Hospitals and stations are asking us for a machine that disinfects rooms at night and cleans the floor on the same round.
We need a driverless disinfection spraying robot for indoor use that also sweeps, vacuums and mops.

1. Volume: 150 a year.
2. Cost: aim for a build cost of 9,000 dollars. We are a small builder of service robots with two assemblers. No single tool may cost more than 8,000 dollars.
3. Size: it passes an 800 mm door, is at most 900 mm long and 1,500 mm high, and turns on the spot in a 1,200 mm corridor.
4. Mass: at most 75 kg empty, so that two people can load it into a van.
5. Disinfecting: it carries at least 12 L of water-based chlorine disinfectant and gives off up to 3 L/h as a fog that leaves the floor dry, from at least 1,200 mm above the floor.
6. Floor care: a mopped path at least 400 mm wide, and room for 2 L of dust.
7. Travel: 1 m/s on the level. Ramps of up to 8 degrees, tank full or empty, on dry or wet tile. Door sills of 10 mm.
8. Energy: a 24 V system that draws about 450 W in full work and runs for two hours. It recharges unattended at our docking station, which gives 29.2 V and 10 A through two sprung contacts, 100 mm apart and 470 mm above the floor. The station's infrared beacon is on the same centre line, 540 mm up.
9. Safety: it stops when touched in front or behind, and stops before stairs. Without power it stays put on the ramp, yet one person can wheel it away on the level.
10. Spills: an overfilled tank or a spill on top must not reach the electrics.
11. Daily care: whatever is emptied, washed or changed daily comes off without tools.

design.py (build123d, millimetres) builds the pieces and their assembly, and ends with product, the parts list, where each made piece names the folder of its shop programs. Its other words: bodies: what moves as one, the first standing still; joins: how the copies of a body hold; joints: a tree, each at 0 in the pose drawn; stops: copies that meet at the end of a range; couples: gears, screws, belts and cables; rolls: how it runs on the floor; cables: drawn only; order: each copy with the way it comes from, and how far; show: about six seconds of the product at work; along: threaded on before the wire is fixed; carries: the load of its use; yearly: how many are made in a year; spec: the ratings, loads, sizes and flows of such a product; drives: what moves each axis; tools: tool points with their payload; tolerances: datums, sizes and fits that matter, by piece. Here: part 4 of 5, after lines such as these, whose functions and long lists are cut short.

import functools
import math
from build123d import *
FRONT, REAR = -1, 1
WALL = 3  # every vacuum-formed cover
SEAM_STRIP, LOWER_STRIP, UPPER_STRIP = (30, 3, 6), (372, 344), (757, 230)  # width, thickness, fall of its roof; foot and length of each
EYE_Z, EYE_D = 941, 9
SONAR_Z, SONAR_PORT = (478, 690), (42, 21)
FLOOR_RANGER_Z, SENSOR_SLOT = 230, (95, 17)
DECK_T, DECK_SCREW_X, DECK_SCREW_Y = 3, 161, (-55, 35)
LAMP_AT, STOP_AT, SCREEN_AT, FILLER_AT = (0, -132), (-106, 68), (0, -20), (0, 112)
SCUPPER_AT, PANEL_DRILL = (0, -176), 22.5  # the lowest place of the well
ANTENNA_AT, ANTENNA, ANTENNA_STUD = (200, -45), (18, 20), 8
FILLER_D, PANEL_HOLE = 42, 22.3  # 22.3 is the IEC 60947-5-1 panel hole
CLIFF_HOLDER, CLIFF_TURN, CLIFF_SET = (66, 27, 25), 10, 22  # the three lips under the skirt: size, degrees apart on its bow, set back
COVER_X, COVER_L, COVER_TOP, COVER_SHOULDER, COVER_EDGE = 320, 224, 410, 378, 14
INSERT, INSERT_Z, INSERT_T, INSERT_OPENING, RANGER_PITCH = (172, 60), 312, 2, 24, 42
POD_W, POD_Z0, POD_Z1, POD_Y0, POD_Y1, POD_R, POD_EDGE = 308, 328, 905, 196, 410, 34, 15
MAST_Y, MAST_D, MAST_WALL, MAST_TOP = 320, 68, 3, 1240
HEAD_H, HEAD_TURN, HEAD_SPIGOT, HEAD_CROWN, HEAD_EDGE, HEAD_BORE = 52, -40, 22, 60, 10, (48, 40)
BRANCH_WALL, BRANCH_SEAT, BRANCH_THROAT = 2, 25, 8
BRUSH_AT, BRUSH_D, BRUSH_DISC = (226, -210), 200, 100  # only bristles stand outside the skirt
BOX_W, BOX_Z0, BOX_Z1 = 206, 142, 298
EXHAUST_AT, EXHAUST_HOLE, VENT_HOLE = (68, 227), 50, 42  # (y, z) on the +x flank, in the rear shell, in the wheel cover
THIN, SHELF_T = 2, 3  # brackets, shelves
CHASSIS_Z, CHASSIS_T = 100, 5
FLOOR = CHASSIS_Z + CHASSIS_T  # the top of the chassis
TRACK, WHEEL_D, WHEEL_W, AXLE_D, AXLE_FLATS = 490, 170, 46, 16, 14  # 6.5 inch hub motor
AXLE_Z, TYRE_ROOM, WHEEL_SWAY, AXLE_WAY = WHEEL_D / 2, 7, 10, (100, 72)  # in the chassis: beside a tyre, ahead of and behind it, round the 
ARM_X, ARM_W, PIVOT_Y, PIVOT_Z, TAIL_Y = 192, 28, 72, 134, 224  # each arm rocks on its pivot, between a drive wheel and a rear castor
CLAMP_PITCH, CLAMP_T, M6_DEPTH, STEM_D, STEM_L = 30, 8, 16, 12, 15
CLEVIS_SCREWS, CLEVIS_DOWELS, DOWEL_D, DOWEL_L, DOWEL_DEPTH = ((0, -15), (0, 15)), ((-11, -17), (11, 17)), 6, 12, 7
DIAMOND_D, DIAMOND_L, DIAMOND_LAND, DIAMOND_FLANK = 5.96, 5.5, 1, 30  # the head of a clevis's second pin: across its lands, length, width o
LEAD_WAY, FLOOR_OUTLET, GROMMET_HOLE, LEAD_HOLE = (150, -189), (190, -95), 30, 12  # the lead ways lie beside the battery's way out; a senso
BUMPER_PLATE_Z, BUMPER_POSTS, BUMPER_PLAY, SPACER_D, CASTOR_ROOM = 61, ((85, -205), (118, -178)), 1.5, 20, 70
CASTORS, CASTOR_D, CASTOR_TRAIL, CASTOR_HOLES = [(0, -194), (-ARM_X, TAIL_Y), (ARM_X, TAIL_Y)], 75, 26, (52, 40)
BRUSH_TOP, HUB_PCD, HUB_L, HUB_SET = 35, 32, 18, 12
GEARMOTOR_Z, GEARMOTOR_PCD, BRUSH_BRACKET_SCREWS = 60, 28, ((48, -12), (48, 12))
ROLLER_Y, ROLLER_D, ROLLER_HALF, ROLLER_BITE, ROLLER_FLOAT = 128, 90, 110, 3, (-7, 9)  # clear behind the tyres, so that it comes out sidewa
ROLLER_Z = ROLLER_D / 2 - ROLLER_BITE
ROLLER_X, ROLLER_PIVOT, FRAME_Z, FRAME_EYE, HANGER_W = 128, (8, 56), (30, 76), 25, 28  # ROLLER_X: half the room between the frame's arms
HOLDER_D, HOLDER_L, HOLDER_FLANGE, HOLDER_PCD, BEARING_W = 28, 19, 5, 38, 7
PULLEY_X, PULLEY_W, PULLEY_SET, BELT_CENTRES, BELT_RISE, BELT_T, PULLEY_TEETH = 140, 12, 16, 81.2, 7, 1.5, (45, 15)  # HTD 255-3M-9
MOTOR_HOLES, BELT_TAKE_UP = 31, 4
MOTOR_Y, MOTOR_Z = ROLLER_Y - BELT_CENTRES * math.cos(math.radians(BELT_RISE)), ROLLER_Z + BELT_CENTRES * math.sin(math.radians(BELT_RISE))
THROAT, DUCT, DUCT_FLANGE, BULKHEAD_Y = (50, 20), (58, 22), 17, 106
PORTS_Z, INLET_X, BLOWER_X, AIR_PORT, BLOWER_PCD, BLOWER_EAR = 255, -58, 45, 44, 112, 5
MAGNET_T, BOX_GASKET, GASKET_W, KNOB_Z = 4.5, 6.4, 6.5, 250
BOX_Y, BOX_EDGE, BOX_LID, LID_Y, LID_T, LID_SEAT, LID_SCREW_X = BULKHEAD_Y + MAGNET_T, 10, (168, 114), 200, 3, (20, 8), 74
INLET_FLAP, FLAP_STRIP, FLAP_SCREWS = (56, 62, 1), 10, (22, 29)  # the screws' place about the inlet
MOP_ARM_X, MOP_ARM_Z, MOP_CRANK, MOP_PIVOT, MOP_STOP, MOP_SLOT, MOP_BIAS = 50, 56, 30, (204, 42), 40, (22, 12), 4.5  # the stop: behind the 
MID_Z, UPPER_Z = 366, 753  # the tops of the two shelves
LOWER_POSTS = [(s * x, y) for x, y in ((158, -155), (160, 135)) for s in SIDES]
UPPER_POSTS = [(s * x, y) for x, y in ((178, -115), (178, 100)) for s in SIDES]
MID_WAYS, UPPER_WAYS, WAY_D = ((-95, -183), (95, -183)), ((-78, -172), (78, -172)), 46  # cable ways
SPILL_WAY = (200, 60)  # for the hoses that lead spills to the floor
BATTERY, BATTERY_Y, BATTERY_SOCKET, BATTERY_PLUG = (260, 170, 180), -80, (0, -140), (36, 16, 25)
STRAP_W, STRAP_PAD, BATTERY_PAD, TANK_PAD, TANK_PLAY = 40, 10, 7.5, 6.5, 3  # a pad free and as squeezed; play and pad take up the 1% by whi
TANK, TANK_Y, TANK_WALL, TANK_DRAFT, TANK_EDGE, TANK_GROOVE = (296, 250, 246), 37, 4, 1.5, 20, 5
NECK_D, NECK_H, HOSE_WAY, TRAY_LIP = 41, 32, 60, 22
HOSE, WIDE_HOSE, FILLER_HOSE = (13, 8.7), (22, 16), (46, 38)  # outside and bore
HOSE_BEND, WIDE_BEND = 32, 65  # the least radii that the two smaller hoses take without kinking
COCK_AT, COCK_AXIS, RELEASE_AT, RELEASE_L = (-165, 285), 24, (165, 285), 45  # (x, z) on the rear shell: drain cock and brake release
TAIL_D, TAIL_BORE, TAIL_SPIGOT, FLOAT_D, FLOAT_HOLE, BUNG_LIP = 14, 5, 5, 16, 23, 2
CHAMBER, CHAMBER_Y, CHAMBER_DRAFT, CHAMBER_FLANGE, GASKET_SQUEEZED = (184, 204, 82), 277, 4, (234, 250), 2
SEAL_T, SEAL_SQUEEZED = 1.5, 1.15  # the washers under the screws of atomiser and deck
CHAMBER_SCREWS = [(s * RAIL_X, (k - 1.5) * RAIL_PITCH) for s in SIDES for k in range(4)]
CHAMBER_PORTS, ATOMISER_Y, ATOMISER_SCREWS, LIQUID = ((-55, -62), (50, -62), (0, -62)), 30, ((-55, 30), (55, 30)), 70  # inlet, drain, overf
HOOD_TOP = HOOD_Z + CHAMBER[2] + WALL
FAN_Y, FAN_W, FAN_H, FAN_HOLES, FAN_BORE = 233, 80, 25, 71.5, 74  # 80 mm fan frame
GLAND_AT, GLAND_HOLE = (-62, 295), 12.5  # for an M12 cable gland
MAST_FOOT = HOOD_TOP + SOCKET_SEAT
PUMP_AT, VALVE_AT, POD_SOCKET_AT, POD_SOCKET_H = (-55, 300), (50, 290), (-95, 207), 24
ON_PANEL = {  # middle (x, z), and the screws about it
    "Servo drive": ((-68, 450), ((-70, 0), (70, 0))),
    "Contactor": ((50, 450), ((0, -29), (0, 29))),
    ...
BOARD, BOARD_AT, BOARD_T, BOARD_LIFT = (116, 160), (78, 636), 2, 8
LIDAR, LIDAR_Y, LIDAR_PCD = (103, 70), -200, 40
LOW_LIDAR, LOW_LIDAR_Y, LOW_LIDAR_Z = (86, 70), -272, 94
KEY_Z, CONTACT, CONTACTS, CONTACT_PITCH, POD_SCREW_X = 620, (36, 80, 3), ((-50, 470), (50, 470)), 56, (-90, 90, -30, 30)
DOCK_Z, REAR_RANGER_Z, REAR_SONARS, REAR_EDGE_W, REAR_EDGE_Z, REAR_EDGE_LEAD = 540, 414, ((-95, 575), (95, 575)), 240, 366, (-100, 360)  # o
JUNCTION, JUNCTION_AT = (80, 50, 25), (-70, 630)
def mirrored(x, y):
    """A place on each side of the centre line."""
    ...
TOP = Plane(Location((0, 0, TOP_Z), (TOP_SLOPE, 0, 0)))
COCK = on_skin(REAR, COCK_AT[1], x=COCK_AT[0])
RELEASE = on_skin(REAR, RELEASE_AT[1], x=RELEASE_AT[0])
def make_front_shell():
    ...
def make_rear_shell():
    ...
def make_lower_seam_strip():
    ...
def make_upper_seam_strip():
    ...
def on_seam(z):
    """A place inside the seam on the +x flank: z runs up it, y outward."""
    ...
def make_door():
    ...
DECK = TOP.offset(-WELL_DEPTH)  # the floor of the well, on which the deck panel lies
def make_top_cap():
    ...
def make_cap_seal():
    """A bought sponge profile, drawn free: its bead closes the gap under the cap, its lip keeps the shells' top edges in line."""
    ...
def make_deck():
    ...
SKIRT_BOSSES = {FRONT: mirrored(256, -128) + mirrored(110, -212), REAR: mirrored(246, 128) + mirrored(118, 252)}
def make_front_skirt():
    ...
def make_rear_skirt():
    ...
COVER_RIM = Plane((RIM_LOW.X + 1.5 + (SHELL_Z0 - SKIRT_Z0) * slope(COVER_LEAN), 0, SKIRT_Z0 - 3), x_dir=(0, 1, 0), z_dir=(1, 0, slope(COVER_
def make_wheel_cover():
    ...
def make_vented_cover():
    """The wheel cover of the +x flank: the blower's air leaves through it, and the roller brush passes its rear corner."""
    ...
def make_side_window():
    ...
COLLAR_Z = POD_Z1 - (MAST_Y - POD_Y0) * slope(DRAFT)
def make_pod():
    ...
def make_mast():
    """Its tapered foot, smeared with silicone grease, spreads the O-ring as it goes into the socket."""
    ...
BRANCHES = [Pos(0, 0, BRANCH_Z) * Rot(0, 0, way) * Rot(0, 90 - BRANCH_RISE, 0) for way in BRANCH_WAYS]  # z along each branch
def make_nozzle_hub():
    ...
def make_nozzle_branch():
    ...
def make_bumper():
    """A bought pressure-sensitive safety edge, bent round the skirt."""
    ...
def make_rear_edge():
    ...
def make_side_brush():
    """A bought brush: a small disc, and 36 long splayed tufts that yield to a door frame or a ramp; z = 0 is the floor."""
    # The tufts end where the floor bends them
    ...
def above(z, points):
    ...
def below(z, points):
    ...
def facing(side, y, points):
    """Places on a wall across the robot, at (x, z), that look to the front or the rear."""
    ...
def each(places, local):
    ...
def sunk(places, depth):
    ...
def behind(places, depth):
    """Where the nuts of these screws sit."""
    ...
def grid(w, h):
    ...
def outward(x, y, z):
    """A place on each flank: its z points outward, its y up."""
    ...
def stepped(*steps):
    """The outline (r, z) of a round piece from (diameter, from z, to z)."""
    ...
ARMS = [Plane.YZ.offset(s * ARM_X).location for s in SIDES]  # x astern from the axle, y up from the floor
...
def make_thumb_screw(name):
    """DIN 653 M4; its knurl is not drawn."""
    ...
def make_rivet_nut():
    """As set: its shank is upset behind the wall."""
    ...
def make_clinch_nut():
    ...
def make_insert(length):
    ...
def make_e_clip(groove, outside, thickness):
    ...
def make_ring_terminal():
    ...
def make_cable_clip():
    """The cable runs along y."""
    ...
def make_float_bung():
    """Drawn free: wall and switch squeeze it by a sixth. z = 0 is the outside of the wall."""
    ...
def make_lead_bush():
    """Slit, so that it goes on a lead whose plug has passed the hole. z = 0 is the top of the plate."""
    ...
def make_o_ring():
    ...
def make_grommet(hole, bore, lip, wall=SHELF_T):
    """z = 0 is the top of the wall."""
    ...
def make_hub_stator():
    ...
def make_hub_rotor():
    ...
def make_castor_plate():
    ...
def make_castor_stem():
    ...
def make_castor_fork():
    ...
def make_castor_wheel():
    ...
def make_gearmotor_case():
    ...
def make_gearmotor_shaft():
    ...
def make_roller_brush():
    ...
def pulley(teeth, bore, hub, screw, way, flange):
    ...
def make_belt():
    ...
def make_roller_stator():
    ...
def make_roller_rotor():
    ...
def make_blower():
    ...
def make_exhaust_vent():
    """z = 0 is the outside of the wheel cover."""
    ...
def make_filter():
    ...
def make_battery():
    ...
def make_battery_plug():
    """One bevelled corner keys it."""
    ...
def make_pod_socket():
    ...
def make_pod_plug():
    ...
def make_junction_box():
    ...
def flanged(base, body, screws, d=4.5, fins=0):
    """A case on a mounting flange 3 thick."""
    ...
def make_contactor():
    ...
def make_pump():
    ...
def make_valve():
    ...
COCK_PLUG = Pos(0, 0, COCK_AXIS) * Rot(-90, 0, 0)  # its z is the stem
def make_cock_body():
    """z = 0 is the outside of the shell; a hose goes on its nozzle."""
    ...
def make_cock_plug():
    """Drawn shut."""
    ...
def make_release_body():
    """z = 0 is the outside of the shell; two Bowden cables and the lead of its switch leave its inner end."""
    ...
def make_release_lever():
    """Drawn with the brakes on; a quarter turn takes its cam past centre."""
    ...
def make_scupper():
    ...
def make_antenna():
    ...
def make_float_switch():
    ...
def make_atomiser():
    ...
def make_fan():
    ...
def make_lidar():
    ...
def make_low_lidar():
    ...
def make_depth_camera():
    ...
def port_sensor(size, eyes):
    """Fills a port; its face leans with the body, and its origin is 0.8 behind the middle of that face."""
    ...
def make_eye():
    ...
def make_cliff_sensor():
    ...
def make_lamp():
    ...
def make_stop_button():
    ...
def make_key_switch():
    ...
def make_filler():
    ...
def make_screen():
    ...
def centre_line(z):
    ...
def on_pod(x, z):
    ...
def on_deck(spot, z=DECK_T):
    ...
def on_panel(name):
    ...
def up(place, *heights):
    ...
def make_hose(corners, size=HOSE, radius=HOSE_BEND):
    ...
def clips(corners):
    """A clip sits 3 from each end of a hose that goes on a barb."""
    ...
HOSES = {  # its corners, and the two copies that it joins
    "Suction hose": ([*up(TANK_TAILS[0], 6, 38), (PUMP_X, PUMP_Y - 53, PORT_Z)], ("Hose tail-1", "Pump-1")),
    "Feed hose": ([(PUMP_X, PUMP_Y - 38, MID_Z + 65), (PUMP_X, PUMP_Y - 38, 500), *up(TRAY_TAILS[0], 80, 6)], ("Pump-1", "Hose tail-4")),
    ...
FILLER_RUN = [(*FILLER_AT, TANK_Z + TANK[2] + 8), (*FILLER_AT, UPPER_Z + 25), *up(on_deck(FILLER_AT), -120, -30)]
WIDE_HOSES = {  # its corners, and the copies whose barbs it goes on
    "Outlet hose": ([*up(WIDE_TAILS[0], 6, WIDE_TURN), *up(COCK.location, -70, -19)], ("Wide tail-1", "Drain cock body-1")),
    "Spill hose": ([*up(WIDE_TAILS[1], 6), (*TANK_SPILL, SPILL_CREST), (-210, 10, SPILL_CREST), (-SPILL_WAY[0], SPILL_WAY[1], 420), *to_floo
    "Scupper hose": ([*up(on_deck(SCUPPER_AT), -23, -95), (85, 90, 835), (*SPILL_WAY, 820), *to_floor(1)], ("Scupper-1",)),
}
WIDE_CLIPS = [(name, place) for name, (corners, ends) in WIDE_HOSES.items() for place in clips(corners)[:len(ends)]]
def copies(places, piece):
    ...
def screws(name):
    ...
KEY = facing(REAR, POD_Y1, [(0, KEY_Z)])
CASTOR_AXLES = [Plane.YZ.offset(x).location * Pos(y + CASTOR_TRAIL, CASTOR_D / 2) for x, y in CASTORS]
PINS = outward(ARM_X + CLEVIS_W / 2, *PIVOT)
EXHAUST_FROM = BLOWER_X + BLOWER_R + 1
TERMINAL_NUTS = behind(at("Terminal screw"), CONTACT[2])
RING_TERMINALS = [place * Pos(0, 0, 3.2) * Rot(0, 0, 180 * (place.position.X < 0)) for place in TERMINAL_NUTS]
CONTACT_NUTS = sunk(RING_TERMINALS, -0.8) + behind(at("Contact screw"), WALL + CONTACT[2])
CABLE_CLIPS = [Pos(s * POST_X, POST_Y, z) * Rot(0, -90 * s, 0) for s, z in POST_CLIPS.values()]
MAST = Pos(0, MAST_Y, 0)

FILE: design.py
HEAD = MAST * Pos(0, 0, MAST_TOP) * Rot(0, 0, HEAD_TURN)
NOZZLES = sunk(each([HEAD], BRANCHES), -BRANCH_SEAT)
HINGE_NUTS = behind(HINGES, SHELF_T)
BEARINGS = [HOLDER_PLACE, HOLDER_PLACE * Pos(0, 0, HOLDER_TOP - BEARING_W), ROLLER * Pos(0, 0, -ROLLER_HALF)]
ANTENNAS = each([TOP.location], above(0, mirrored(*ANTENNA_AT)))
PANEL_NUT_SEATS = behind([on_deck(LAMP_AT), on_deck(STOP_AT), *KEY], DECK_T) + behind([on_deck(SCUPPER_AT)], DECK_T + WALL) + behind([COCK.location, RELEASE.location], WALL + 0.66)
SONARS = [*(centre_line(z) for z in SONAR_Z), *(on_pod(*spot) for spot in REAR_SONARS)]
FLOOR_RANGERS = [centre_line(FLOOR_RANGER_Z), on_pod(0, REAR_RANGER_Z)]

if __name__ == "__main__":
    assembly = Compound(children=[
        Location() * make_front_shell(),  # Front shell-1
        Location() * make_rear_shell(),  # Rear shell-1
        *copies(each(FLANKS, [on_seam(LOWER_STRIP[0])]), make_lower_seam_strip()),  # Lower seam strip
        *copies(each(FLANKS, [on_seam(UPPER_STRIP[0])]), make_upper_seam_strip()),  # Upper seam strip
        Location() * make_door(),  # Door-1
        *copies(LUGS, make_door_lug()),  # Door lug
        TOP.location * make_top_cap(),  # Top cap-1
        TOP.location * make_cap_seal(),  # Cap seal-1
        *copies(sunk(ANTENNAS, -0.1), make_antenna()),  # Antenna
        *copies(behind(ANTENNAS, WALL), nut(13, ANTENNA_STUD, 4)),  # Antenna nut
        DECK.location * make_deck(),  # Deck-1
        Location() * make_front_skirt(),  # Front skirt-1
        Location() * make_rear_skirt(),  # Rear skirt-1
        *copies(above(FLOOR, SKIRT_BOSSES[FRONT] + SKIRT_BOSSES[REAR]), make_skirt_boss()),  # Skirt boss
        *copies(CLIFFS, make_cliff_holder()),  # Cliff holder
        *copies(sunk(CLIFF_LEADS[:3], -SHELF_T) + sunk(CLIFF_LEADS[3:], -CHASSIS_T), make_lead_bush()),  # Lead bush
        FLANKS[0] * COVER_RIM.location * make_wheel_cover(),  # Wheel cover-1
        COVER_RIM.location * make_vented_cover(),  # Vented wheel cover-1
        *copies(FLANKS, make_cover_bracket()),  # Cover bracket
        *copies(outward(COVER_X + 0.15, 0, INSERT_Z), make_side_window()),  # Side window
        Location() * make_pod(),  # Pod-1
        MAST * Pos(0, 0, COLLAR_Z) * make_mast_collar(),  # Mast collar-1
        MAST * Pos(0, 0, MAST_FOOT) * make_mast(),  # Mast-1
        HEAD * make_nozzle_hub(),  # Nozzle hub-1
        *copies(NOZZLES, make_nozzle_branch()),  # Nozzle branch
        Location() * make_chassis(),  # Chassis-1
        *copies(above(FLOOR, mirrored(*LEAD_WAY) + mirrored(*FLOOR_OUTLET)), make_grommet(GROMMET_HOLE, WIDE_HOSE[0] + 1, 1, CHASSIS_T)),  # Chassis grommet
        Location() * make_bumper_plate(),  # Bumper plate-1
        *copies(above(BUMPER_PLATE_Z + SHELF_T, SPACERS), tube(SPACER_D, 8.4, CHASSIS_Z - BUMPER_PLATE_Z - SHELF_T)),  # Bumper spacer
        *copies(CLEVISES, make_clevis()),  # Clevis
        *copies(DOWELS, make_dowel()),  # Clevis dowel
        *copies(DIAMOND_PINS, make_diamond_pin()),  # Clevis diamond pin
        *copies(ARMS, make_swing_arm()),  # Swing arm
        *copies(each(ARMS, below(ARM_W / 2, [PIVOT]) + above(-ARM_W / 2, [PIVOT])), make_pivot_bush()),  # Pivot bush
        *copies(behind(PINS, 0), make_pivot_pin()),  # Pivot pin
        *copies(behind(PINS, PIN_GROOVE[1]), make_e_clip(9, 18.5, 1.1)),  # Pivot clip
        *copies(BUFFERS, make_buffer()),  # Buffer
        *copies(WHEELS, make_hub_stator()),  # Hub motor stator
        *copies(WHEELS, make_hub_rotor()),  # Hub motor wheel
        *copies(CLAMPS, make_axle_clamp()),  # Axle clamp
        RELEASE.location * make_release_body(),  # Brake release body-1
        RELEASE.location * make_release_lever(),  # Brake release lever-1
        Pos(*CASTORS[0]) * make_castor_plate(),  # Castor plate-1
        Pos(*CASTORS[0]) * make_castor_fork(),  # Castor fork-1
        CASTOR_AXLES[0] * make_castor_wheel(),  # Castor wheel-1
        *copies(above(0, CASTORS[1:]), make_castor_stem()),  # Rear castor stem
        *copies(above(0, CASTORS[1:]), make_castor_fork()),  # Rear castor fork
        *copies(CASTOR_AXLES[1:], make_castor_wheel()),  # Rear castor wheel
        *copies(BRUSHES, make_brush_bracket()),  # Brush bracket
        *copies(sunk(BRUSHES, -GEARMOTOR_Z), make_gearmotor_case()),  # Gearmotor case
        *copies(sunk(BRUSHES, -GEARMOTOR_Z), make_gearmotor_shaft()),  # Gearmotor shaft
        *copies(sunk(BRUSHES, -BRUSH_TOP), make_brush_hub()),  # Brush hub
        *copies(BRUSHES, make_side_brush()),  # Side brush
        Location() * make_roller_hanger(),  # Roller hanger-1
        *copies(HINGES, make_hinge_bush()),  # Hinge bush
        *copies(HINGE_NUTS, make_lock_nut(5)),  # Hinge nut
        Location() * make_roller_frame(),  # Roller frame-1
        Location() * make_roller_shroud(),  # Roller shroud-1
        *copies(ROLLER_FLAPS, make_roller_flap()),  # Roller flap
        END_FLAP * make_end_flap(),  # End flap-1
        Location() * make_idler_plate(),  # Idler plate-1
        Location() * make_idler_flap(),  # Idler flap-1
        HOLDER_PLACE * make_bearing_holder(),  # Bearing holder-1
        PLUG * make_roller_plug(),  # Roller plug-1
        *copies(PLUG_SCREWS, make_thumb_screw("Plug screw")),  # Plug screw
        *copies(BEARINGS, tube(22, 12.7, BEARING_W)),  # Bearing outer ring
        *copies(BEARINGS, tube(12.5, 8, BEARING_W)),  # Bearing inner ring
        ROLLER * make_roller_shaft(),  # Roller shaft-1
        ROLLER * make_roller_brush(),  # Roller brush-1
        ROLLER * Pos(0, 0, PULLEY_X) * pulley(PULLEY_TEETH[0], 8, 24, 4, -1, flange=False),  # Roller pulley-1
        PINION * pulley(PULLEY_TEETH[1], 5, 16, 3, 1, flange=True),  # Motor pulley-1
        ROLLER * Pos(0, 0, PULLEY_X + 1.5) * Rot(0, 0, BELT_RISE - 90) * make_belt(),  # Belt-1
        MOTOR * Pos(0, 0, ROLLER_X) * make_roller_stator(),  # Roller motor stator-1
        MOTOR * Pos(0, 0, ROLLER_X) * make_roller_rotor(),  # Roller motor rotor-1
        Location() * make_bulkhead(),  # Bulkhead-1
        DUCT_PLACE * make_suction_duct(),  # Suction duct-1
        BLOWER[0] * make_blower(),  # Blower-1
        outward(EXHAUST_FROM, *EXHAUST_AT)[1] * tube(*FILLER_HOSE, COVER_X - WALL - 1 - EXHAUST_FROM),  # Exhaust hose-1
        outward(COVER_X + 0.1, *EXHAUST_AT)[1] * make_exhaust_vent(),  # Exhaust vent-1
        *copies(facing(REAR, BULKHEAD_Y, [(INLET_X, PORTS_Z), (BLOWER_X, PORTS_Z)]), make_box_gasket()),  # Box gasket
        MAGNET[0] * solid(stepped((4, -10, 0), (16, 0, MAGNET_T))),  # Pot magnet-1
        KNOB[0] * solid([*stepped((4, -10, 0), (12, 0, 12)), (16, 17), (16, 22), (12, 25)]),  # Box knob-1
        *copies(behind(MAGNET + KNOB, WALL + 0.05), make_lock_nut()),  # Box nut
        Location() * make_box_runner(),  # Box runner-1
        Location() * make_dust_box(),  # Dust box-1
        FLAP_PLACE * make_inlet_flap(),  # Inlet flap-1
        FLAP_PLACE * Pos(0, 0, 0.85 * INLET_FLAP[2]) * make_flap_strip(),  # Flap strip-1
        *copies(LID_NUTS, make_rivet_nut()),  # Lid nut
        Pos(0, LID_Y, BOX_Z1 + GASKET_SQUEEZED - 3) * make_lid_gasket(),  # Lid gasket-1
        Pos(0, LID_Y, BOX_Z1 + GASKET_SQUEEZED) * make_box_lid(),  # Box lid-1

        *copies(LID_SCREWS, make_thumb_screw("Lid screw")),  # Lid screw
        facing(REAR, BOX_Y + WALL, [(BLOWER_X, PORTS_Z)])[0] * make_filter(),  # Filter-1
        Location() * make_mop_hanger(),  # Mop hanger-1
        Location() * make_mop_arm(),  # Mop arm-1
        Location() * make_mop_plate(),  # Mop plate-1
        Location() * make_mop_pad(),  # Mop pad-1
        *copies(above(FLOOR, LOWER_POSTS), make_lower_post()),  # Lower post
        *copies(above(MID_Z, UPPER_POSTS), make_upper_post()),  # Upper post
        Location() * make_middle_shelf(),  # Middle shelf-1
        Location() * make_upper_shelf(),  # Upper shelf-1
        *copies(RAILS, make_shelf_rail()),  # Shelf rail
        *copies(CABLE_CLIPS, make_cable_clip()),  # Cable clip
        *copies(above(MID_Z, MID_WAYS) + above(UPPER_Z, UPPER_WAYS), make_grommet(WAY_D, WAY_D - 6, 3)),  # Shelf grommet
        *copies(above(MID_Z, mirrored(*SPILL_WAY)) + above(UPPER_Z, [SPILL_WAY]), make_grommet(GROMMET_HOLE, WIDE_HOSE[0] + 1, 1)),  # Spill grommet
        *copies(TABS, make_shell_tab()),  # Shell tab
        *copies(DECK_BRACKETS, make_deck_bracket()),  # Deck bracket
        Location() * make_battery_tray(),  # Battery tray-1
        Pos(0, BATTERY_Y, BATTERY_Z) * make_battery(),  # Battery-1
        Pos(*BATTERY_SOCKET, BATTERY_Z + BATTERY[2]) * make_battery_plug(),  # Battery plug-1
        Location() * make_battery_strap(),  # Battery strap-1
        *copies([Pos(0, BATTERY_Y, BATTERY_Z + BATTERY[2] + BATTERY_PAD - STRAP_PAD), Pos(0, TANK_Y, TANK_SEAT + TANK_PAD - STRAP_PAD)], make_strap_pad()),  # Strap pad
        Location() * make_equipment_panel(),  # Equipment panel-1
        on_panel("Servo drive") * flanged((150, 97), (126, 97, 33), ON_PANEL["Servo drive"][1], fins=9),  # Servo drive-1
        on_panel("Contactor") * make_contactor(),  # Contactor-1
        on_panel("Main fuse") * flanged((30, 88), (28, 62, 28), ON_PANEL["Main fuse"][1]),  # Main fuse-1
        on_panel("Key fuse") * flanged((54, 20), (28, 20, 22), ON_PANEL["Key fuse"][1]),  # Key fuse-1
        on_panel("Charge fuse") * flanged((54, 20), (28, 20, 22), ON_PANEL["Charge fuse"][1]),  # Charge fuse-1
        on_panel("Charge diode") * flanged((80, 24), (56, 24, 20), ON_PANEL["Charge diode"][1]),  # Charge diode-1
        on_panel("Edge relay") * flanged((110, 23), (86, 23, 45), ON_PANEL["Edge relay"][1]),  # Edge relay-1
        on_panel("Atomiser relay") * flanged((54, 26), (28, 26, 28), ON_PANEL["Atomiser relay"][1]),  # Atomiser relay-1
        on_panel("Bus block") * flanged((146, 26), (118, 26, 24), ON_PANEL["Bus block"][1]),  # Bus block-1
        on_panel("Computer") * flanged((136, 158), (136, 130, 48), ON_PANEL["Computer"][1], fins=11),  # Computer-1
        BOARD_PLACE * make_power_board(),  # Power board-1
        *copies(STANDOFFS, tube(4.2, 3, BOARD_LIFT)),  # Board standoff
        Location() * make_tank_tray(),  # Tank tray-1
        TANK_PLACE * make_tank(),  # Tank-1
        Location() * make_tank_strap(),  # Tank strap-1
        *copies(TANK_TAILS + TRAY_TAILS[:2], make_hose_tail()),  # Hose tail
        TRAY_TAILS[2] * make_overflow_pipe(),  # Overflow pipe-1
        *copies(WIDE_TAILS, make_wide_tail()),  # Wide tail
        *copies(FLOATS, make_float_bung()),  # Float bung
        *copies(sunk(FLOATS, -BUNG_LIP), make_float_switch()),  # Float switch
        Location() * make_hose(HOSES["Suction hose"][0]),  # Suction hose-1
        Location() * make_hose(HOSES["Feed hose"][0]),  # Feed hose-1
        Location() * make_hose(HOSES["Drain hose"][0]),  # Drain hose-1
        Location() * make_hose(HOSES["Return hose"][0]),  # Return hose-1
        Location() * make_hose(HOSES["Overflow hose"][0]),  # Overflow hose-1
        *copies([place for corners, _ in HOSES.values() for place in clips(corners)], tube(HOSE[0] + 2.4, HOSE[0] - 0.2, 6)),  # Hose clip
        Location() * make_hose(FILLER_RUN, FILLER_HOSE, 150),  # Filler hose-1
        *copies(clips(FILLER_RUN), tube(FILLER_HOSE[0] + 3, FILLER_HOSE[0] - 0.2, 8)),  # Filler clip
        Pos(*FILLER_AT, UPPER_Z) * make_grommet(HOSE_WAY, HOSE_WAY - 8, 3),  # Hose grommet-1
        Location() * make_hose(WIDE_HOSES["Outlet hose"][0], WIDE_HOSE, WIDE_BEND),  # Outlet hose-1
        Location() * make_hose(WIDE_HOSES["Spill hose"][0], WIDE_HOSE, WIDE_BEND),  # Spill hose-1
        Location() * make_hose(WIDE_HOSES["Scupper hose"][0], WIDE_HOSE, WIDE_BEND),  # Scupper hose-1
        *copies([place for _, place in WIDE_CLIPS], tube(WIDE_HOSE[0] + 2.4, WIDE_HOSE[0] - 0.2, 7)),  # Wide clip
        COCK.location * make_cock_body(),  # Drain cock body-1
        COCK.location * COCK_PLUG * make_cock_plug(),  # Drain cock plug-1
        on_deck(SCUPPER_AT) * make_scupper(),  # Scupper-1
        PUMP[0] * make_pump(),  # Pump-1
        VALVE[0] * make_valve(),  # Drain valve-1
        TRAY * make_fog_tray(),  # Fog tray-1
        Pos(0, CHAMBER_Y + ATOMISER_Y, TRAY_BOTTOM + WALL) * make_atomiser(),  # Atomiser-1
        Pos(0, CHAMBER_Y, UPPER_Z + WALL) * make_chamber_gasket(),  # Chamber gasket-1
        *copies(each([HOOD], above(-GASKET_SQUEEZED, CHAMBER_SCREWS)), tube(8, 4.3, GASKET_SQUEEZED)),  # Gasket spacer
        *copies(sunk(at("Atomiser screw", "Deck screw"), SEAL_T), tube(9, 4, SEAL_T)),  # Sealing washer
        HOOD * make_fog_hood(),  # Fog hood-1
        Pos(*GLAND_AT, HOOD_TOP) * make_gland(),  # Hood gland-1
        below(HOOD_TOP - WALL, [GLAND_AT])[0] * nut(17, 12, 5),  # Gland nut-1
        Location() * make_baffle(),  # Baffle-1
        Pos(0, FAN_Y, HOOD_TOP) * make_fan(),  # Fog fan-1
        Location() * make_intake_duct(),  # Intake duct-1
        Location() * make_intake_filter(),  # Intake filter-1
        MAST * Pos(0, 0, HOOD_TOP) * make_mast_socket(),  # Mast socket-1
        MAST * Pos(0, 0, HOOD_TOP + sum(SOCKET_GROOVE[1:]) / 2) * make_o_ring(),  # Mast seal-1
        Location() * make_lidar_bracket(),  # Lidar bracket-1
        Pos(0, LIDAR_Y, LIDAR_Z) * make_lidar(),  # Lidar-1
        Location() * make_low_lidar_bracket(),  # Low lidar bracket-1
        Pos(0, LOW_LIDAR_Y, LOW_LIDAR_Z) * make_low_lidar(),  # Low lidar-1
        DEPTH[0] * make_depth_camera(),  # Depth camera-1
        *copies(SONARS, port_sensor(SONAR_PORT, (-10, 10))),  # Ultrasonic sensor
        *copies(FLOOR_RANGERS, port_sensor(SENSOR_SLOT, (-32, 0, 32))),  # Floor ranger
        on_pod(0, DOCK_Z) * port_sensor(SENSOR_SLOT, (-32, 32)),  # Docking receiver-1
        centre_line(EYE_Z) * Rot(90, 0, 0) * make_eye(),  # Camera-1
        *copies(RANGERS, flanged((52, 24), (30, 24, 12), RANGER_HOLES, 3.4)),  # Side ranger
        *copies(sunk(CLIFFS, CLIFF_HOLDER[2]), make_cliff_sensor()),  # Cliff sensor
        Location() * make_bumper(),  # Bumper strip-1
        facing(REAR, POD_Y1, [(0, REAR_EDGE_Z)])[0] * make_rear_edge(),  # Rear edge-1
        facing(FRONT, POD_Y1 - WALL, [JUNCTION_AT])[0] * make_junction_box(),  # Junction box-1
        POD_SOCKET[0] * make_pod_socket(),  # Pod socket-1
        POD_SOCKET[0] * Pos(0, 0, POD_SOCKET_H) * make_pod_plug(),  # Pod plug-1
        on_deck(LAMP_AT) * make_lamp(),  # Lamp-1
        on_deck(STOP_AT) * make_stop_button(),  # Stop button-1
        on_deck(SCREEN_AT) * make_screen(),  # Touch screen-1
        on_deck(FILLER_AT) * make_filler(),  # Filler-1
        behind([on_deck(FILLER_AT)], DECK_T)[0] * nut(50, FILLER_D, 7),  # Filler nut-1
        KEY[0] * make_key_switch(),  # Key switch-1
        *copies(PANEL_NUT_SEATS, nut(27, 22, 5)),  # Panel nut
        *copies(facing(REAR, POD_Y1, CONTACTS), make_charge_contact()),  # Charge contact
        *copies(TERMINAL_NUTS, nut(7, 4, 3.2)),  # Terminal nut
        *copies(RING_TERMINALS, make_ring_terminal()),  # Ring terminal
        *copies(CONTACT_NUTS, make_lock_nut()),  # Contact nut
        *copies(PANEL_NUTS, make_clinch_nut()),  # Panel clinch nut
        *copies(MID_NUTS, make_clinch_nut()),  # Middle clinch nut
        *copies(UPPER_NUTS, make_clinch_nut()),  # Upper clinch nut
        *copies(RAIL_NUTS, make_clinch_nut()),  # Rail clinch nut
        *copies(TAB_NUTS, make_clinch_nut()),  # Tab clinch nut
        *copies(DECK_NUTS, make_clinch_nut()),  # Deck clinch nut
        *copies(COVER_NUTS, make_clinch_nut()),  # Cover clinch nut
        *copies(BLOWER_NUTS, make_clinch_nut()),  # Blower clinch nut
        *copies(LUGS, make_insert(6)),  # Lug insert
        *copies(DUCT_INSERTS, make_insert(6)),  # Duct insert
        COLLAR_INSERT[0] * make_insert(6),  # Collar insert-1
        *copies(sunk(at("Skirt screw"), CHASSIS_T), make_insert(8)),  # Boss insert
        *screws("Castor screw"),  # Castor screw
        *screws("Clevis screw"),  # Clevis screw
        *screws("Axle screw"),  # Axle screw
        *screws("Brush bracket screw"),  # Brush bracket screw
        *screws("Gearmotor screw"),  # Gearmotor screw
        *screws("Hub set screw"),  # Hub set screw
        *screws("Brush screw"),  # Brush screw
        *screws("Holder screw"),  # Holder screw
        *screws("Roller set screw"),  # Roller set screw
        *screws("Pinion set screw"),  # Pinion set screw
        *screws("Roller motor screw"),  # Roller motor screw
        *screws("Hinge screw"),  # Hinge screw
        *screws("Hanger screw"),  # Hanger screw
        *screws("Shroud screw"),  # Shroud screw
        *screws("Bumper screw"),  # Bumper screw
        *screws("Cliff screw"),  # Cliff screw
        *screws("Flap screw"),  # Flap screw
        *screws("Bulkhead screw"),  # Bulkhead screw
        *screws("Duct screw"),  # Duct screw
        *screws("Blower screw"),  # Blower screw
        *screws("Runner screw"),  # Runner screw
        *screws("Mop screw"),  # Mop screw
        *screws("Battery screw"),  # Battery screw
        *screws("Low bracket screw"),  # Low bracket screw
        *screws("Low lidar screw"),  # Low lidar screw
        *screws("Chassis post screw"),  # Chassis post screw
        *screws("Middle shelf screw"),  # Middle shelf screw
        *screws("Upper post screw"),  # Upper post screw
        *screws("Upper shelf screw"),  # Upper shelf screw
        *screws("Tab screw"),  # Tab screw
        *screws("Panel foot screw"),  # Panel foot screw
        *screws("Panel head screw"),  # Panel head screw
        *screws("Equipment screw"),  # Equipment screw
        *screws("Board screw"),  # Board screw
        *screws("Depth camera screw"),  # Depth camera screw
        *screws("Pump screw"),  # Pump screw
        *screws("Tank screw"),  # Tank screw
        *screws("Atomiser screw"),  # Atomiser screw
        *screws("Fan screw"),  # Fan screw
        *screws("Rail screw"),  # Rail screw
        *screws("Chamber screw"),  # Chamber screw
        *screws("Lidar screw"),  # Lidar screw
        *screws("Lidar bracket screw"),  # Lidar bracket screw
        *screws("Deck bracket screw"),  # Deck bracket screw
        *screws("Shell screw"),  # Shell screw
        *screws("Door screw"),  # Door screw
        *screws("Skirt screw"),  # Skirt screw
        *screws("Cover screw"),  # Cover screw
        *screws("Ranger screw"),  # Ranger screw
        *screws("Terminal screw"),  # Terminal screw
        *screws("Contact screw"),  # Contact screw
        *screws("Pod screw"),  # Pod screw
        *screws("Collar set screw"),  # Collar set screw
        *screws("Deck screw"),  # Deck screw
    ])


# ---------------------------------------------------------------- the product
def made(material, finish, *names):
    return {name: {"folder": name.lower().replace(" ", "_"), "material": material, "finish": finish} for name in names}


def bought(name, grams, finish="black plastic", *threads, **more):
    return {"bought": name, "grams": grams, "finish": finish, **({"threads": [t for group in threads for t in group]} if threads else {}), **more}


def tapped_at(places, d, depth):
    """Tapped holes of a bought unit, from each place down its z."""
    return [{"male": False, "d": d, "pitch": {3: 0.5, 4: 0.7}[d], "from": list(p.position), "to": list((p * Pos(0, 0, -depth)).position)} for p in places]


def thread(d, pitch, z0, z1, male=True):
    return [{"male": male, "d": d, "pitch": pitch, "from": [0, 0, z0], "to": [0, 0, z1]}]


def some(name, *numbers):
    return [f"{name}-{k}" for k in numbers]


def every(name, count):
    return some(name, *range(1, count + 1))


def put(names, way, travel=60, **more):
    return {"put": [names] if isinstance(names, str) else list(names), "from": [round(v, 5) for v in way], "travel": travel, **more}


def along(name, places, numbers=None, travel=30, sign=1):
    """Each copy comes in along its own z; those that come the same way share a step."""
    ways = {}
    for k in numbers or range(1, len(places) + 1):
        ways.setdefault(tuple(round(sign * v, 5) + 0.0 for v in Plane(places[k - 1]).z_dir), []).append(f"{name}-{k}")
    return [put(names, way, travel) for way, names in ways.items()]


def drive(name, *numbers):
    return along(name, at(name), numbers, int(SCREWS[name][0].split("x")[1]) + 4)


def first(name):
    return {"put": [name]}


def group(name, steps, way, travel, **more):
    return [{"group": name, "steps": steps}, put("@" + name, way, travel, **more)]


def short_hose(name, clip, numbers, way, travel=25):
    """Its clips are slid on first, then it is pushed over its barb."""
    ends = clips(HOSES[name][0] if name in HOSES else FILLER_RUN)
    return group(name.lower(), [first(f"{name}-1"), *(put(f"{clip}-{k}", -Plane(end).z_dir, 15) for k, end in zip(numbers, ends))], way, travel)


ABOVE, BELOW, AHEAD, ASTERN, LEFT, RIGHT = (0, 0, 1), (0, 0, -1), (0, -1, 0), (0, 1, 0), (1, 0, 0), (-1, 0, 0)
HANDS = ((1, -1, "right"), (2, 1, "left"))  # the number of the copy, its side in x, the robot's own name for that side
COVERS = {1: "Wheel cover-1", 2: "Vented wheel cover-1"}
HUB_MOTOR = "servo hub motor 6.5 inch, 24 V 150 W, 1024-line encoder, spring-applied brake 8 N m with Bowden release, soft rubber tyre with a grip of at least 0.36 on wet tile"
CASTOR = "swivel castor 75 mm, polyurethane, plate 70 x 58"
REAR_CASTOR = "swivel castor 75 mm, polyurethane, stem M12 x 15 with a locking patch"
BRAKE_RELEASE = "panel-mounted quarter-turn brake release, M22 with a locating peg, cam past centre, with two Bowden cables and a switch"
GEARMOTOR = "geared DC motor 37 mm, 24 V 10 W, 30:1"
ROLLER_MOTOR = "brushless motor 42 mm with driver, 24 V 50 W, 3000 rpm"
DRAIN_COCK = "panel-mounted plug cock, PP, bore 12, M22, with hose tails"
A4 = {"material": "stainless steel 316", "finish": "stainless steel"}
WETTED = ("Atomiser", "Fan", "Chamber", "Mop", "Brush", "Shroud", "Flap", "Terminal", "Contact", "Pod", "Collar set", "Deck", "Shell", "Door")  # screws that liquid or fog reaches
CASTOR_NAMES = {"front castor": ("frame", "Castor {}-1"), "right castor": ("right arm", "Rear castor {}-1"), "left castor": ("left arm", "Rear castor {}-2")}  # what carries it, and its copies

PIECES = {
    **made("ABS", "white paint", "Front shell", "Rear shell", "Door", "Top cap", "Front skirt", "Rear skirt", "Wheel cover", "Vented wheel cover", "Pod"),
    **made("acrylic", "black plastic", "Side window"),  # tinted; it passes the rangers' infrared
    **made("aluminium 5052-H32", "black paint", "Deck"),
    **made("structural steel S355", "zinc steel", "Axle clamp"),
    **made("acrylic", "clear", "Box lid"),
    **made("ABS", "white plastic", "Door lug", "Skirt boss", "Suction duct", "Roller shroud", "Cliff holder", "Lower seam strip", "Upper seam strip"),
    **made("PA12", "white plastic", "Mast collar", "Intake duct"),
    **made("HDPE", "white plastic", "Dust box"),
    **made("PVC", "#ead9d9 plastic", "Mast", "Nozzle hub", "Nozzle branch"),
    **made("mild steel S235", "black paint", "Chassis", "Battery tray", "Battery strap", "Low lidar bracket", "Bumper plate"),
    **made("mild steel S235", "zinc steel", "Brush bracket", "Roller frame", "Idler plate", "Roller hanger", "Mop hanger", "Bulkhead", "Box runner", "Shell tab", "Cover bracket"),
    **made("aluminium 5052-H32", "aluminium", "Middle shelf", "Upper shelf", "Shelf rail", "Equipment panel", "Lidar bracket", "Deck bracket"),
    **made("aluminium 6061-T6", "aluminium", "Swing arm", "Clevis", "Brush hub", "Bearing holder", "Roller plug"),
    **made("brass C360", "brass", "Hinge bush"),
    **made("aluminium 6063-T6", "aluminium", "Lower post", "Upper post"),
    **made("stainless steel 303", "stainless steel", "Pivot pin", "Roller shaft"),
    **made("stainless steel 304", "stainless steel", "Mop plate", "Mop arm", "Flap strip", "Tank tray", "Tank strap"),
    **made("stainless steel 316", "stainless steel", "Baffle"),
    **made("acetal (POM)", "white plastic", "Pivot bush"),
    **made("HDPE", "#e8e8dc plastic", "Tank", "Fog tray", "Fog hood", "Hose tail", "Wide tail", "Overflow pipe", "Mast socket"),
    **made("rubber EPDM", "black rubber", "Buffer", "Roller flap", "End flap", "Idler flap", "Inlet flap"),
    **made("foam", "dark grey plastic", "Box gasket", "Lid gasket", "Chamber gasket", "Strap pad"),  # EPDM
    **made("foam", "dark grey plastic", "Intake filter"),  # reticulated polyether
    **made("copper", "nickel", "Charge contact"),
    **made("FR4", "green plastic", "Power board"),
    "Hub motor stator": bought(HUB_MOTOR, 1750, "steel"),
    "Hub motor wheel": bought(HUB_MOTOR, 1600, "black rubber"),
    "Castor plate": bought(CASTOR, 130, "zinc steel"),
    "Castor fork": bought(CASTOR, 120, "zinc steel"),
    "Castor wheel": bought(CASTOR, 100, "dark grey plastic"),
    "Rear castor stem": bought(REAR_CASTOR, 90, "zinc steel", thread(STEM_D, 1.75, CHASSIS_Z, CHASSIS_Z + STEM_L)),
    "Rear castor fork": bought(REAR_CASTOR, 120, "zinc steel"),
    "Rear castor wheel": bought(REAR_CASTOR, 100, "dark grey plastic"),
    "Brake release body": bought(BRAKE_RELEASE, 70, "black plastic", thread(22, 1.5, 0, -16)),
    "Brake release lever": bought(BRAKE_RELEASE, 25, "#d8b020 plastic"),
    "Clevis dowel": {"bought": f"ISO2338 {DOWEL_D}x{DOWEL_L}"},
    "Clevis diamond pin": bought(f"diamond locating pin, hardened and ground, shank {DOWEL_D} m6, head {DIAMOND_D} 0/-0.01 x {DIAMOND_L}, {DOWEL_L} long", 2, "steel"),
    "Gearmotor case": bought(GEARMOTOR, 200, "steel", tapped_at(below(0, GEARMOTOR_HOLES), 3, 6)),
    "Gearmotor shaft": bought(GEARMOTOR, 9, "steel"),
    "Side brush": bought(f"side brush {BRUSH_D} mm, disc {BRUSH_DISC} mm, nylon bristles 55 long", 110),
    "Roller brush": bought(f"roller brush {ROLLER_D} x {2 * ROLLER_HALF}, nylon bristles, with a drive socket and a seat for a 608 bearing", 240, "dark grey plastic"),
    "Roller pulley": bought("timing pulley HTD 3M, 45 teeth, no flanges, bore 8", 55, "aluminium", tapped_at([Pos(0, -12, PULLEY_SET) * Rot(90, 0, 0)], 4, 8)),
    "Motor pulley": bought("timing pulley HTD 3M, 15 teeth, flanged, bore 5", 9, "aluminium", tapped_at([Pos(0, 8, PULLEY_SET) * Rot(-90, 0, 0)], 3, 5.5)),
    "Belt": bought("timing belt HTD 255-3M-9", 6, "black rubber", material="rubber"),
    "Roller motor stator": bought(ROLLER_MOTOR, 420, "black paint", tapped_at(above(0, grid(MOTOR_HOLES, MOTOR_HOLES)), 3, 6)),
    "Roller motor rotor": bought(ROLLER_MOTOR, 100, "steel"),
    "Bearing outer ring": {"bought": "BEARING 608"},
    "Bearing inner ring": {"bought": "BEARING 608"},
    "Blower": bought("brushless suction blower with driver and a tangential outlet for 38 mm hose, 24 V 100 W", 470),
    "Exhaust vent": bought("round louvre vent with a spigot for 38 mm hose, ABS", 15, "white plastic"),
    "Filter": bought("pleated filter cartridge 70 x 75, class F7, with soft polyurethane end caps", 50, "white plastic", material="TPU"),
    "Mop pad": bought("microfibre dust mop pad with hook-and-loop backing", 140, "dark grey plastic", material="felt"),
    "Battery": bought("LiFePO4 battery pack 25.6 V 40 Ah with protection board, thermistor and touch-safe socket", 9000, "#27508c plastic"),
    "Battery plug": bought("touch-safe two-pole battery plug 60 A, keyed", 35),
    "Servo drive": bought("dual servo drive 24 V, 2 x 15 A, 30 A peak, CAN, with dynamic brake, two holding-brake outputs, and inputs for enable, forward inhibit and reverse inhibit", 430, "black paint"),
    "Contactor": bought("sealed DC contactor 50 A with terminal cover, coil 24 V", 190),
    "Main fuse": bought("fuse holder with MIDI fuse 40 A 32 V", 60),
    "Key fuse": bought("fuse holder with blade fuse 10 A 32 V", 20),
    "Charge fuse": bought("fuse holder with blade fuse 15 A 32 V", 20),
    "Charge diode": bought("ideal-diode module 40 V 20 A with status output", 30),
    "Edge relay": bought("safety-edge relay 24 V, two independent channels for 8.2 kohm edges, each with its own force-guided contacts, resets itself", 120, "#d8b020 plastic"),
    "Atomiser relay": bought("relay with mounting flange, coil 24 V, contacts 20 A 30 V DC", 35),
    "Junction box": bought("sealed ABS junction box 80 x 50 x 25 with 16 terminals", 70, "grey plastic"),
    "Pod socket": bought("sealed round socket, 16 poles, four of them 20 A, keyed", 40),
    "Pod plug": bought("sealed round push-pull plug, 16 poles, four of them 20 A, keyed", 45),
    "Antenna": bought("sealed stub antenna 2.4 and 5 GHz, M8", 10, "white plastic", thread(ANTENNA_STUD, 1, 0, -10)),
    "Antenna nut": {"bought": "ISO4035 M8x1"},
    "Bus block": bought("two-pole distribution block 60 A with blade fuses and signal terminals", 120),
    "Computer": bought("fanless navigation computer 12 V 15 W with radio, inertial unit and digital inputs", 1000, "dark grey paint"),
    "Float switch": bought("side-mounted float switch, PP, fitted from outside", 20, "white plastic"),
    "Float bung": bought("top-hat bung 16 x 23 for a float switch", 4, "black rubber", material="rubber FKM"),
    "Sealing washer": bought("sealing washer 4 x 9 x 1.5", 0.15, "black rubber", material="rubber FKM"),
    "Gasket spacer": bought("spacer 4.3 x 8 x 2", 0.6, "stainless steel", material="stainless steel 316"),
    "Pump": bought("diaphragm pump 24 V 10 W, 0.3 L/min, PP and FKM", 330),
    "Drain valve": bought("solenoid valve 24 V 5 W, normally open, PP and FKM", 110, "white plastic"),
    "Drain cock body": bought(DRAIN_COCK, 30, "grey plastic", thread(22, 1.5, 0, -16)),
    "Drain cock plug": bought(DRAIN_COCK, 8, "grey plastic"),
    "Scupper": bought("flush deck drain, PP, M22, with hose tail and gasket", 8, "black plastic", thread(22, 1.5, 0, -20)),
    "Atomiser": bought("ultrasonic atomiser, ten glazed discs, 24 V 200 W, 3 L/h", 1100, "stainless steel", tapped_at(below(0, [(x, y - ATOMISER_Y) for x, y in ATOMISER_SCREWS]), 4, 10)),
    "Fog fan": bought("fan 80 x 25, IP68, 24 V 4 W", 100),
    "Lidar": bought("16-line lidar 12 V 8 W, 10 Hz", 830, "#10141c plastic", tapped_at(below(0, LIDAR_HOLES), 4, 8)),
    "Low lidar": bought("single-line lidar 12 V 4 W, 15 Hz", 400, "#10141c plastic", tapped_at(above(LOW_LIDAR[1], LIDAR_HOLES), 4, 8)),
    "Depth camera": bought("depth camera, USB 5 V 3 W", 90, "black plastic", tapped_at(below(0, DEPTH_HOLES), 4, 8)),
    "Ultrasonic sensor": bought("sealed ultrasonic ranger 5 V", 18),
    "Docking receiver": bought("infrared docking receiver 5 V", 25),
    "Floor ranger": bought("multi-zone infrared time-of-flight ranger 5 V, looking 30 degrees down", 25),
    "Camera": bought("camera module, USB 5 V 1 W", 10),
    "Side ranger": bought("infrared time-of-flight ranger 5 V", 10),
    "Cliff sensor": bought("infrared cliff sensor 5 V", 8),
    "Bumper strip": bought("pressure-sensitive safety edge 24 x 9 with 8.2 kohm end resistor, self-adhesive", 110, "black rubber", material="rubber"),
    "Rear edge": bought("pressure-sensitive safety edge 24 x 9 x 240 with 8.2 kohm end resistor, self-adhesive", 60, "black rubber", material="rubber"),
    "Bumper spacer": bought("spacer 8.4 x 20 x 36", 25, "aluminium", material="aluminium 6061-T6"),
    "Cap seal": bought("white silicone sponge seal, L section 6.5 x 14, joined to a ring", 25, "white plastic", material="foam"),
    "Lamp": bought("amber LED beacon 24 V 2 W, M22, IP65 with panel gasket", 60, "#ffb347 plastic", thread(22, 1.5, 0, -22)),

    "Stop button": bought("emergency stop button 22 mm, latching, two break contacts, IP65 with panel gasket", 45, "#c0281e plastic", thread(22, 1.5, 0, -16)),
    "Key switch": bought("key switch 22 mm, 24 V 10 A", 55, "chrome", thread(22, 1.5, 0, -16)),
    "Panel nut": bought("panel nut M22 x 1.5", 4, "black plastic", thread(22, 1.5, 0, 5, False)),
    "Touch screen": bought("panel-mounted touch monitor 7 inch, picture 154 x 86, cut-out 174 x 110, 12 V 4 W, with adhesive bezel", 400, "dark grey plastic"),
    "Filler": bought("deck filler with vented cap, PP, M42", 60, "grey plastic", thread(FILLER_D, 2, 0, -18)),
    "Filler nut": bought("back nut M42 x 2, PP", 8, "grey plastic", thread(FILLER_D, 2, 0, 7, False)),
    **{name: {"bought": "silicone hose 8.7 x 13", "material": "silicone", "finish": "#d8dce0 plastic"} for name in HOSES},
    **{name: {"bought": "silicone hose 38 x 46", "material": "silicone", "finish": "#d8dce0 plastic"} for name in ("Filler hose", "Exhaust hose")},
    **{name: {"bought": "silicone hose 16 x 22", "material": "silicone", "finish": "#d8dce0 plastic"} for name in WIDE_HOSES},
    "Wide clip": {"bought": "snap-grip clip for a 22 mm hose", "material": "PA6", "finish": "black plastic", "flexible": True},
    "Hose clip": {"bought": "snap-grip clip for a 13 mm hose", "material": "PA6", "finish": "black plastic", "flexible": True},
    "Filler clip": {"bought": "snap-grip clip for a 46 mm hose", "material": "PA6", "finish": "black plastic"},
    "Cable clip": bought("self-adhesive cable clip 19 x 19", 1),
    "Ring terminal": bought("ring terminal M4 for 4 mm2", 1.5, "nickel", material="copper"),
    "Chassis grommet": bought("rubber grommet for a 30 mm hole in 5 mm plate", 4, "black rubber", material="rubber"),
    "Lead bush": bought("slit rubber cable bush for a 12 mm hole", 1, "black rubber", material="rubber"),
    "Spill grommet": bought("rubber grommet for a 30 mm hole", 3, "black rubber", material="rubber"),
    "Hose grommet": bought("rubber grommet for a 60 mm hole", 9, "black rubber", material="rubber"),
    "Shelf grommet": bought("rubber grommet for a 46 mm hole", 6, "black rubber", material="rubber"),
    "Hood gland": {"bought": "GLAND M12"},
    "Gland nut": bought("gland lock nut M12 x 1.5, PA6", 1, "black plastic", thread(12, 1.5, 0, 5, False)),
    "Hinge nut": {"bought": "ISO7040 M5"},
    **{name: bought(f"knurled thumb screw DIN 653 M4 x {length}", 6, "stainless steel", thread(4, 0.7, 0, -length), material="stainless steel 303") for name, length in THUMB_L.items()},
    "Lid nut": bought("blind rivet nut M4 with a spacer head 9 x 2", 2, "stainless steel", thread(4, 0.7, GASKET_SQUEEZED, -9, False), material="stainless steel 304", set=True),
    "Terminal nut": {"bought": "ISO4032 M4", **A4},
    "Mast seal": {"bought": "ORING 68x2.5", "material": "rubber FKM"},
    "Pot magnet": bought("neodymium pot magnet 16 x 4.5, 75 N, with M4 stud", 7, "zinc steel", thread(4, 0.7, 0, -10)),
    "Box knob": bought("mushroom knob 32 mm with M4 stud", 12, "grey plastic", thread(4, 0.7, 0, -10)),
    "Pivot clip": {"bought": "DIN6799 9"},
    **{name: {"bought": "ISO10511 M4", **A4} for name in ("Contact nut", "Box nut")},
    "Board standoff": {"bought": f"STANDOFF M3x{BOARD_LIFT}"},
    **{f"{name} clinch nut": {"bought": "CLINCH M4"} for name in ("Panel", "Middle", "Upper", "Rail", "Tab", "Deck", "Cover", "Blower")},
    **{name: {"bought": "INSERT M4x6"} for name in ("Lug insert", "Collar insert", "Duct insert")},
    "Boss insert": {"bought": "INSERT M4x8"},
    **{name: {"bought": size, **(A4 if name.removesuffix(" screw") in WETTED else {})} for name, (size, _) in SCREWS.items()},
}

BODIES = {"frame": ["Chassis-1"]}
JOINTS, STOP_LIST, DRIVES = [], [], []
for n, s, hand in HANDS:
    BODIES[f"{hand} arm"] = [*(f"{p}-{n}" for p in ("Swing arm", "Hub motor stator", "Axle clamp", "Rear castor stem")), *some("Pivot bush", 2 * n - 1, 2 * n), *some("Axle screw", 2 * n - 1, 2 * n)]
    BODIES[f"{hand} wheel"] = [f"Hub motor wheel-{n}"]
    BODIES[f"{hand} brush"] = [*(f"{p}-{n}" for p in ("Gearmotor shaft", "Brush hub", "Hub set screw", "Side brush")), *some("Brush screw", 3 * n - 2, 3 * n - 1, 3 * n)]
    JOINTS += [
        {"name": f"{hand} arm", "type": "hinge", "on": "frame", "moves": f"{hand} arm", "at": [s * ARM_X, *PIVOT], "axis": [1, 0, 0], "range": list(SWING), "holds_by": "load"},
        {"name": f"{hand} wheel", "type": "hinge", "on": f"{hand} arm", "moves": f"{hand} wheel", "at": [s * TRACK / 2, 0, AXLE_Z], "axis": [1, 0, 0]},
        {"name": f"{hand} brush", "type": "hinge", "on": "frame", "moves": f"{hand} brush", "at": [s * BRUSH_AT[0], BRUSH_AT[1], GEARMOTOR_Z], "axis": [0, 0, -s]},
    ]
    STOP_LIST += [{"joint": f"{hand} arm", "at": SWING[k], "between": [f"Swing arm-{n}", f"Buffer-{n + 2 - 2 * k}"]} for k in (0, 1)]
    DRIVES += [
        {"joint": f"{hand} wheel", "by": [f"Hub motor stator-{n}", f"Hub motor wheel-{n}"], "rated": 6, "peak": 15, "speed": 675, "brake": True},
        {"joint": f"{hand} brush", "by": [f"Gearmotor case-{n}", f"Gearmotor shaft-{n}"], "rated": 0.5, "peak": 1.2, "speed": 780, "brake": False},
    ]
for (name, (carrier, copy)), (x, y) in zip(CASTOR_NAMES.items(), CASTORS):
    BODIES[name], BODIES[f"{name} wheel"] = [copy.format("fork")], [copy.format("wheel")]
    JOINTS += [
        {"name": name, "type": "hinge", "on": carrier, "moves": name, "at": [x, y, 88], "axis": [0, 0, 1]},
        {"name": f"{name} wheel", "type": "hinge", "on": name, "moves": f"{name} wheel", "at": [x, y + CASTOR_TRAIL, CASTOR_D / 2], "axis": [1, 0, 0]},
    ]
BODIES["roller frame"] = [
    "Roller frame-1", "Bearing holder-1", "Roller plug-1", "Roller motor stator-1", "Belt-1", *some("Bearing outer ring", 1, 2), "Bearing inner ring-3",
    "Idler plate-1", "Idler flap-1", *every("Holder screw", 6), *every("Plug screw", 2), *every("Roller motor screw", 4),
]
BODIES["roller"] = ["Roller shaft-1", "Roller brush-1", "Roller pulley-1", *some("Bearing inner ring", 1, 2), "Bearing outer ring-3", "Roller set screw-1"]
BODIES["roller motor"] = ["Roller motor rotor-1", "Motor pulley-1", "Pinion set screw-1"]
BODIES["mop"] = ["Mop arm-1", "Mop plate-1", "Mop pad-1", *every("Mop screw", 4), *(f"Hinge {part}-{k}" for part in ("bush", "screw", "nut") for k in (3, 4, 5, 6))]
BODIES["drain cock"], BODIES["brake release"] = ["Drain cock plug-1"], ["Brake release lever-1"]
JOINTS += [
    {"name": "roller frame", "type": "hinge", "on": "frame", "moves": "roller frame", "at": [0, *ROLLER_PIVOT], "axis": [1, 0, 0], "range": ROLLER_SWING, "holds_by": "load"},
    {"name": "roller", "type": "hinge", "on": "roller frame", "moves": "roller", "at": [0, ROLLER_Y, ROLLER_Z], "axis": [-1, 0, 0]},
    {"name": "roller motor", "type": "hinge", "on": "roller frame", "moves": "roller motor", "at": [-ROLLER_X, MOTOR_Y, MOTOR_Z], "axis": [-1, 0, 0]},
    {"name": "mop", "type": "hinge", "on": "frame", "moves": "mop", "at": [0, *MOP_PIVOT], "axis": [1, 0, 0], "range": MOP_SWING, "holds_by": "load"},
    {
        "name": "drain cock", "type": "hinge", "on": "frame", "moves": "drain cock", "at": list(up(COCK.location, COCK_AXIS)[0]), "axis": list(COCK.y_dir), "range": [0, 90],
        "holds_by": ["Drain cock body-1", "Drain cock plug-1"],
    },
    {
        "name": "brake release", "type": "hinge", "on": "frame", "moves": "brake release", "at": list(RELEASE.origin), "axis": list(RELEASE.z_dir), "range": [0, 90],
        "holds_by": ["Brake release body-1", "Brake release lever-1"],
    },
]
STOP_LIST += [{"joint": "roller frame", "at": angle, "between": ["Bearing holder-1", "Roller shroud-1"]} for angle in ROLLER_SWING]
STOP_LIST += [{"joint": "mop", "at": angle, "between": ["Hinge bush-5", "Mop hanger-1"]} for angle in MOP_SWING]
DRIVES.append({"joint": "roller", "by": ["Roller motor stator-1", "Roller motor rotor-1"], "rated": 0.4, "peak": 0.9, "speed": 6000, "brake": False})


def joined(how, host, names):
    return [[name, host, how] for name in ([names] if isinstance(names, str) else names)]


CLINCHED = {"Shelf rail": ("Rail", RAIL_NUTS, 8), "Shell tab": ("Tab", TAB_NUTS, 2), "Deck bracket": ("Deck", DECK_NUTS, 4), "Cover bracket": ("Cover", COVER_NUTS, 2)}  # its nuts, and how many a copy


def clinched(host, n):
    """The steps that press the nuts into one copy."""
    nuts, places, count = CLINCHED[host]
    return [first(f"{host}-{n}"), *along(f"{nuts} clinch nut", places, range((n - 1) * count + 1, n * count + 1), 8)]


def with_nuts(host, numbers, way):
    return [step for n in numbers for step in group(f"{host.lower()} {n}", clinched(host, n), way, 60)]


JOINS = [
    *joined("press", "Equipment panel-1", every("Panel clinch nut", len(PANEL_NUTS)) + every("Board standoff", len(STANDOFFS))),
    *joined("press", "Middle shelf-1", every("Middle clinch nut", len(MID_NUTS))),
    *joined("press", "Upper shelf-1", every("Upper clinch nut", len(UPPER_NUTS))),
    *joined("press", "Bulkhead-1", every("Blower clinch nut", len(BLOWER_NUTS))),
    *([f"{nuts} clinch nut-{k + 1}", f"{host}-{k // count + 1}", "press"] for host, (nuts, places, count) in CLINCHED.items() for k in range(len(places))),
    *joined("press", "Mast collar-1", "Collar insert-1"),  # this and the other knurled inserts are melted in
    *joined("press", "Intake duct-1", every("Duct insert", 4)),
    *([f"Lug insert-{k}", f"Door lug-{k}", "press"] for k in range(1, 7)),
    *([f"Boss insert-{k}", f"Skirt boss-{k}", "press"] for k in range(1, 9)),
    *([f"Pivot bush-{k}", f"Swing arm-{(k + 1) // 2}", "press"] for k in range(1, 5)),
    *([f"Float bung-{k}", other, "press"] for k, wall in enumerate(("Tank-1", "Tank-1", "Fog tray-1"), 1) for other in (wall, f"Float switch-{k}")),
    *joined("glue", "Roller shaft-1", some("Bearing inner ring", 1, 2)),  # retainer
    *joined("press", "Bearing holder-1", some("Bearing outer ring", 1, 2)),
    *joined("press", "Roller brush-1", "Bearing outer ring-3"),
    *joined("stake", "Dust box-1", every("Lid nut", 2)),
    *joined("press", "Battery-1", "Battery plug-1"),  # this plug and the pod's sit tight on their contacts; their latches are not drawn
    *joined("press", "Pod socket-1", "Pod plug-1"),
    *joined("snap", "Dust box-1", "Filter-1"),
    *joined("glue", "Chassis-1", every("Buffer", len(BUFFERS))),
    *([f"Clevis {pin}-{n}", f"Clevis-{n}", "press"] for n, _, _ in HANDS for pin in ("dowel", "diamond pin")),
    *joined("glue", "Front shell-1", [*every("Door lug", 6), "Floor ranger-1", "Camera-1"]),
    *joined("glue", "Rear shell-1", every("Lower seam strip", 2) + every("Upper seam strip", 2)),
    *joined("glue", "Top cap-1", "Cap seal-1"),
    *joined("glue", "Door-1", some("Ultrasonic sensor", 1, 2)),
    *joined("glue", "Front skirt-1", [*some("Skirt boss", 1, 2, 3, 4), "Bumper strip-1"]),
    *joined("glue", "Rear skirt-1", some("Skirt boss", 5, 6, 7, 8)),
    *([f"Cliff sensor-{k}", f"Cliff holder-{k}", "glue"] for k in range(1, len(CLIFFS) + 1)),
    *joined("glue", "Roller shroud-1", [*every("Roller flap", 2), "End flap-1"]),
    *joined("glue", "Idler plate-1", "Idler flap-1"),
    *joined("glue", "Intake duct-1", "Intake filter-1"),
    *joined("glue", "Vented wheel cover-1", "Exhaust vent-1"),
    *joined("press", "Exhaust hose-1", ["Blower-1", "Exhaust vent-1"]),
    *joined("glue", "Bulkhead-1", every("Box gasket", 2)),
    *joined("glue", "Box lid-1", "Lid gasket-1"),
    *joined("glue", "Mop plate-1", "Mop pad-1"),  # it hangs on self-adhesive hook tape and peels off for washing
    *joined("glue", "Battery strap-1", "Strap pad-1"),
    *joined("glue", "Tank strap-1", "Strap pad-2"),
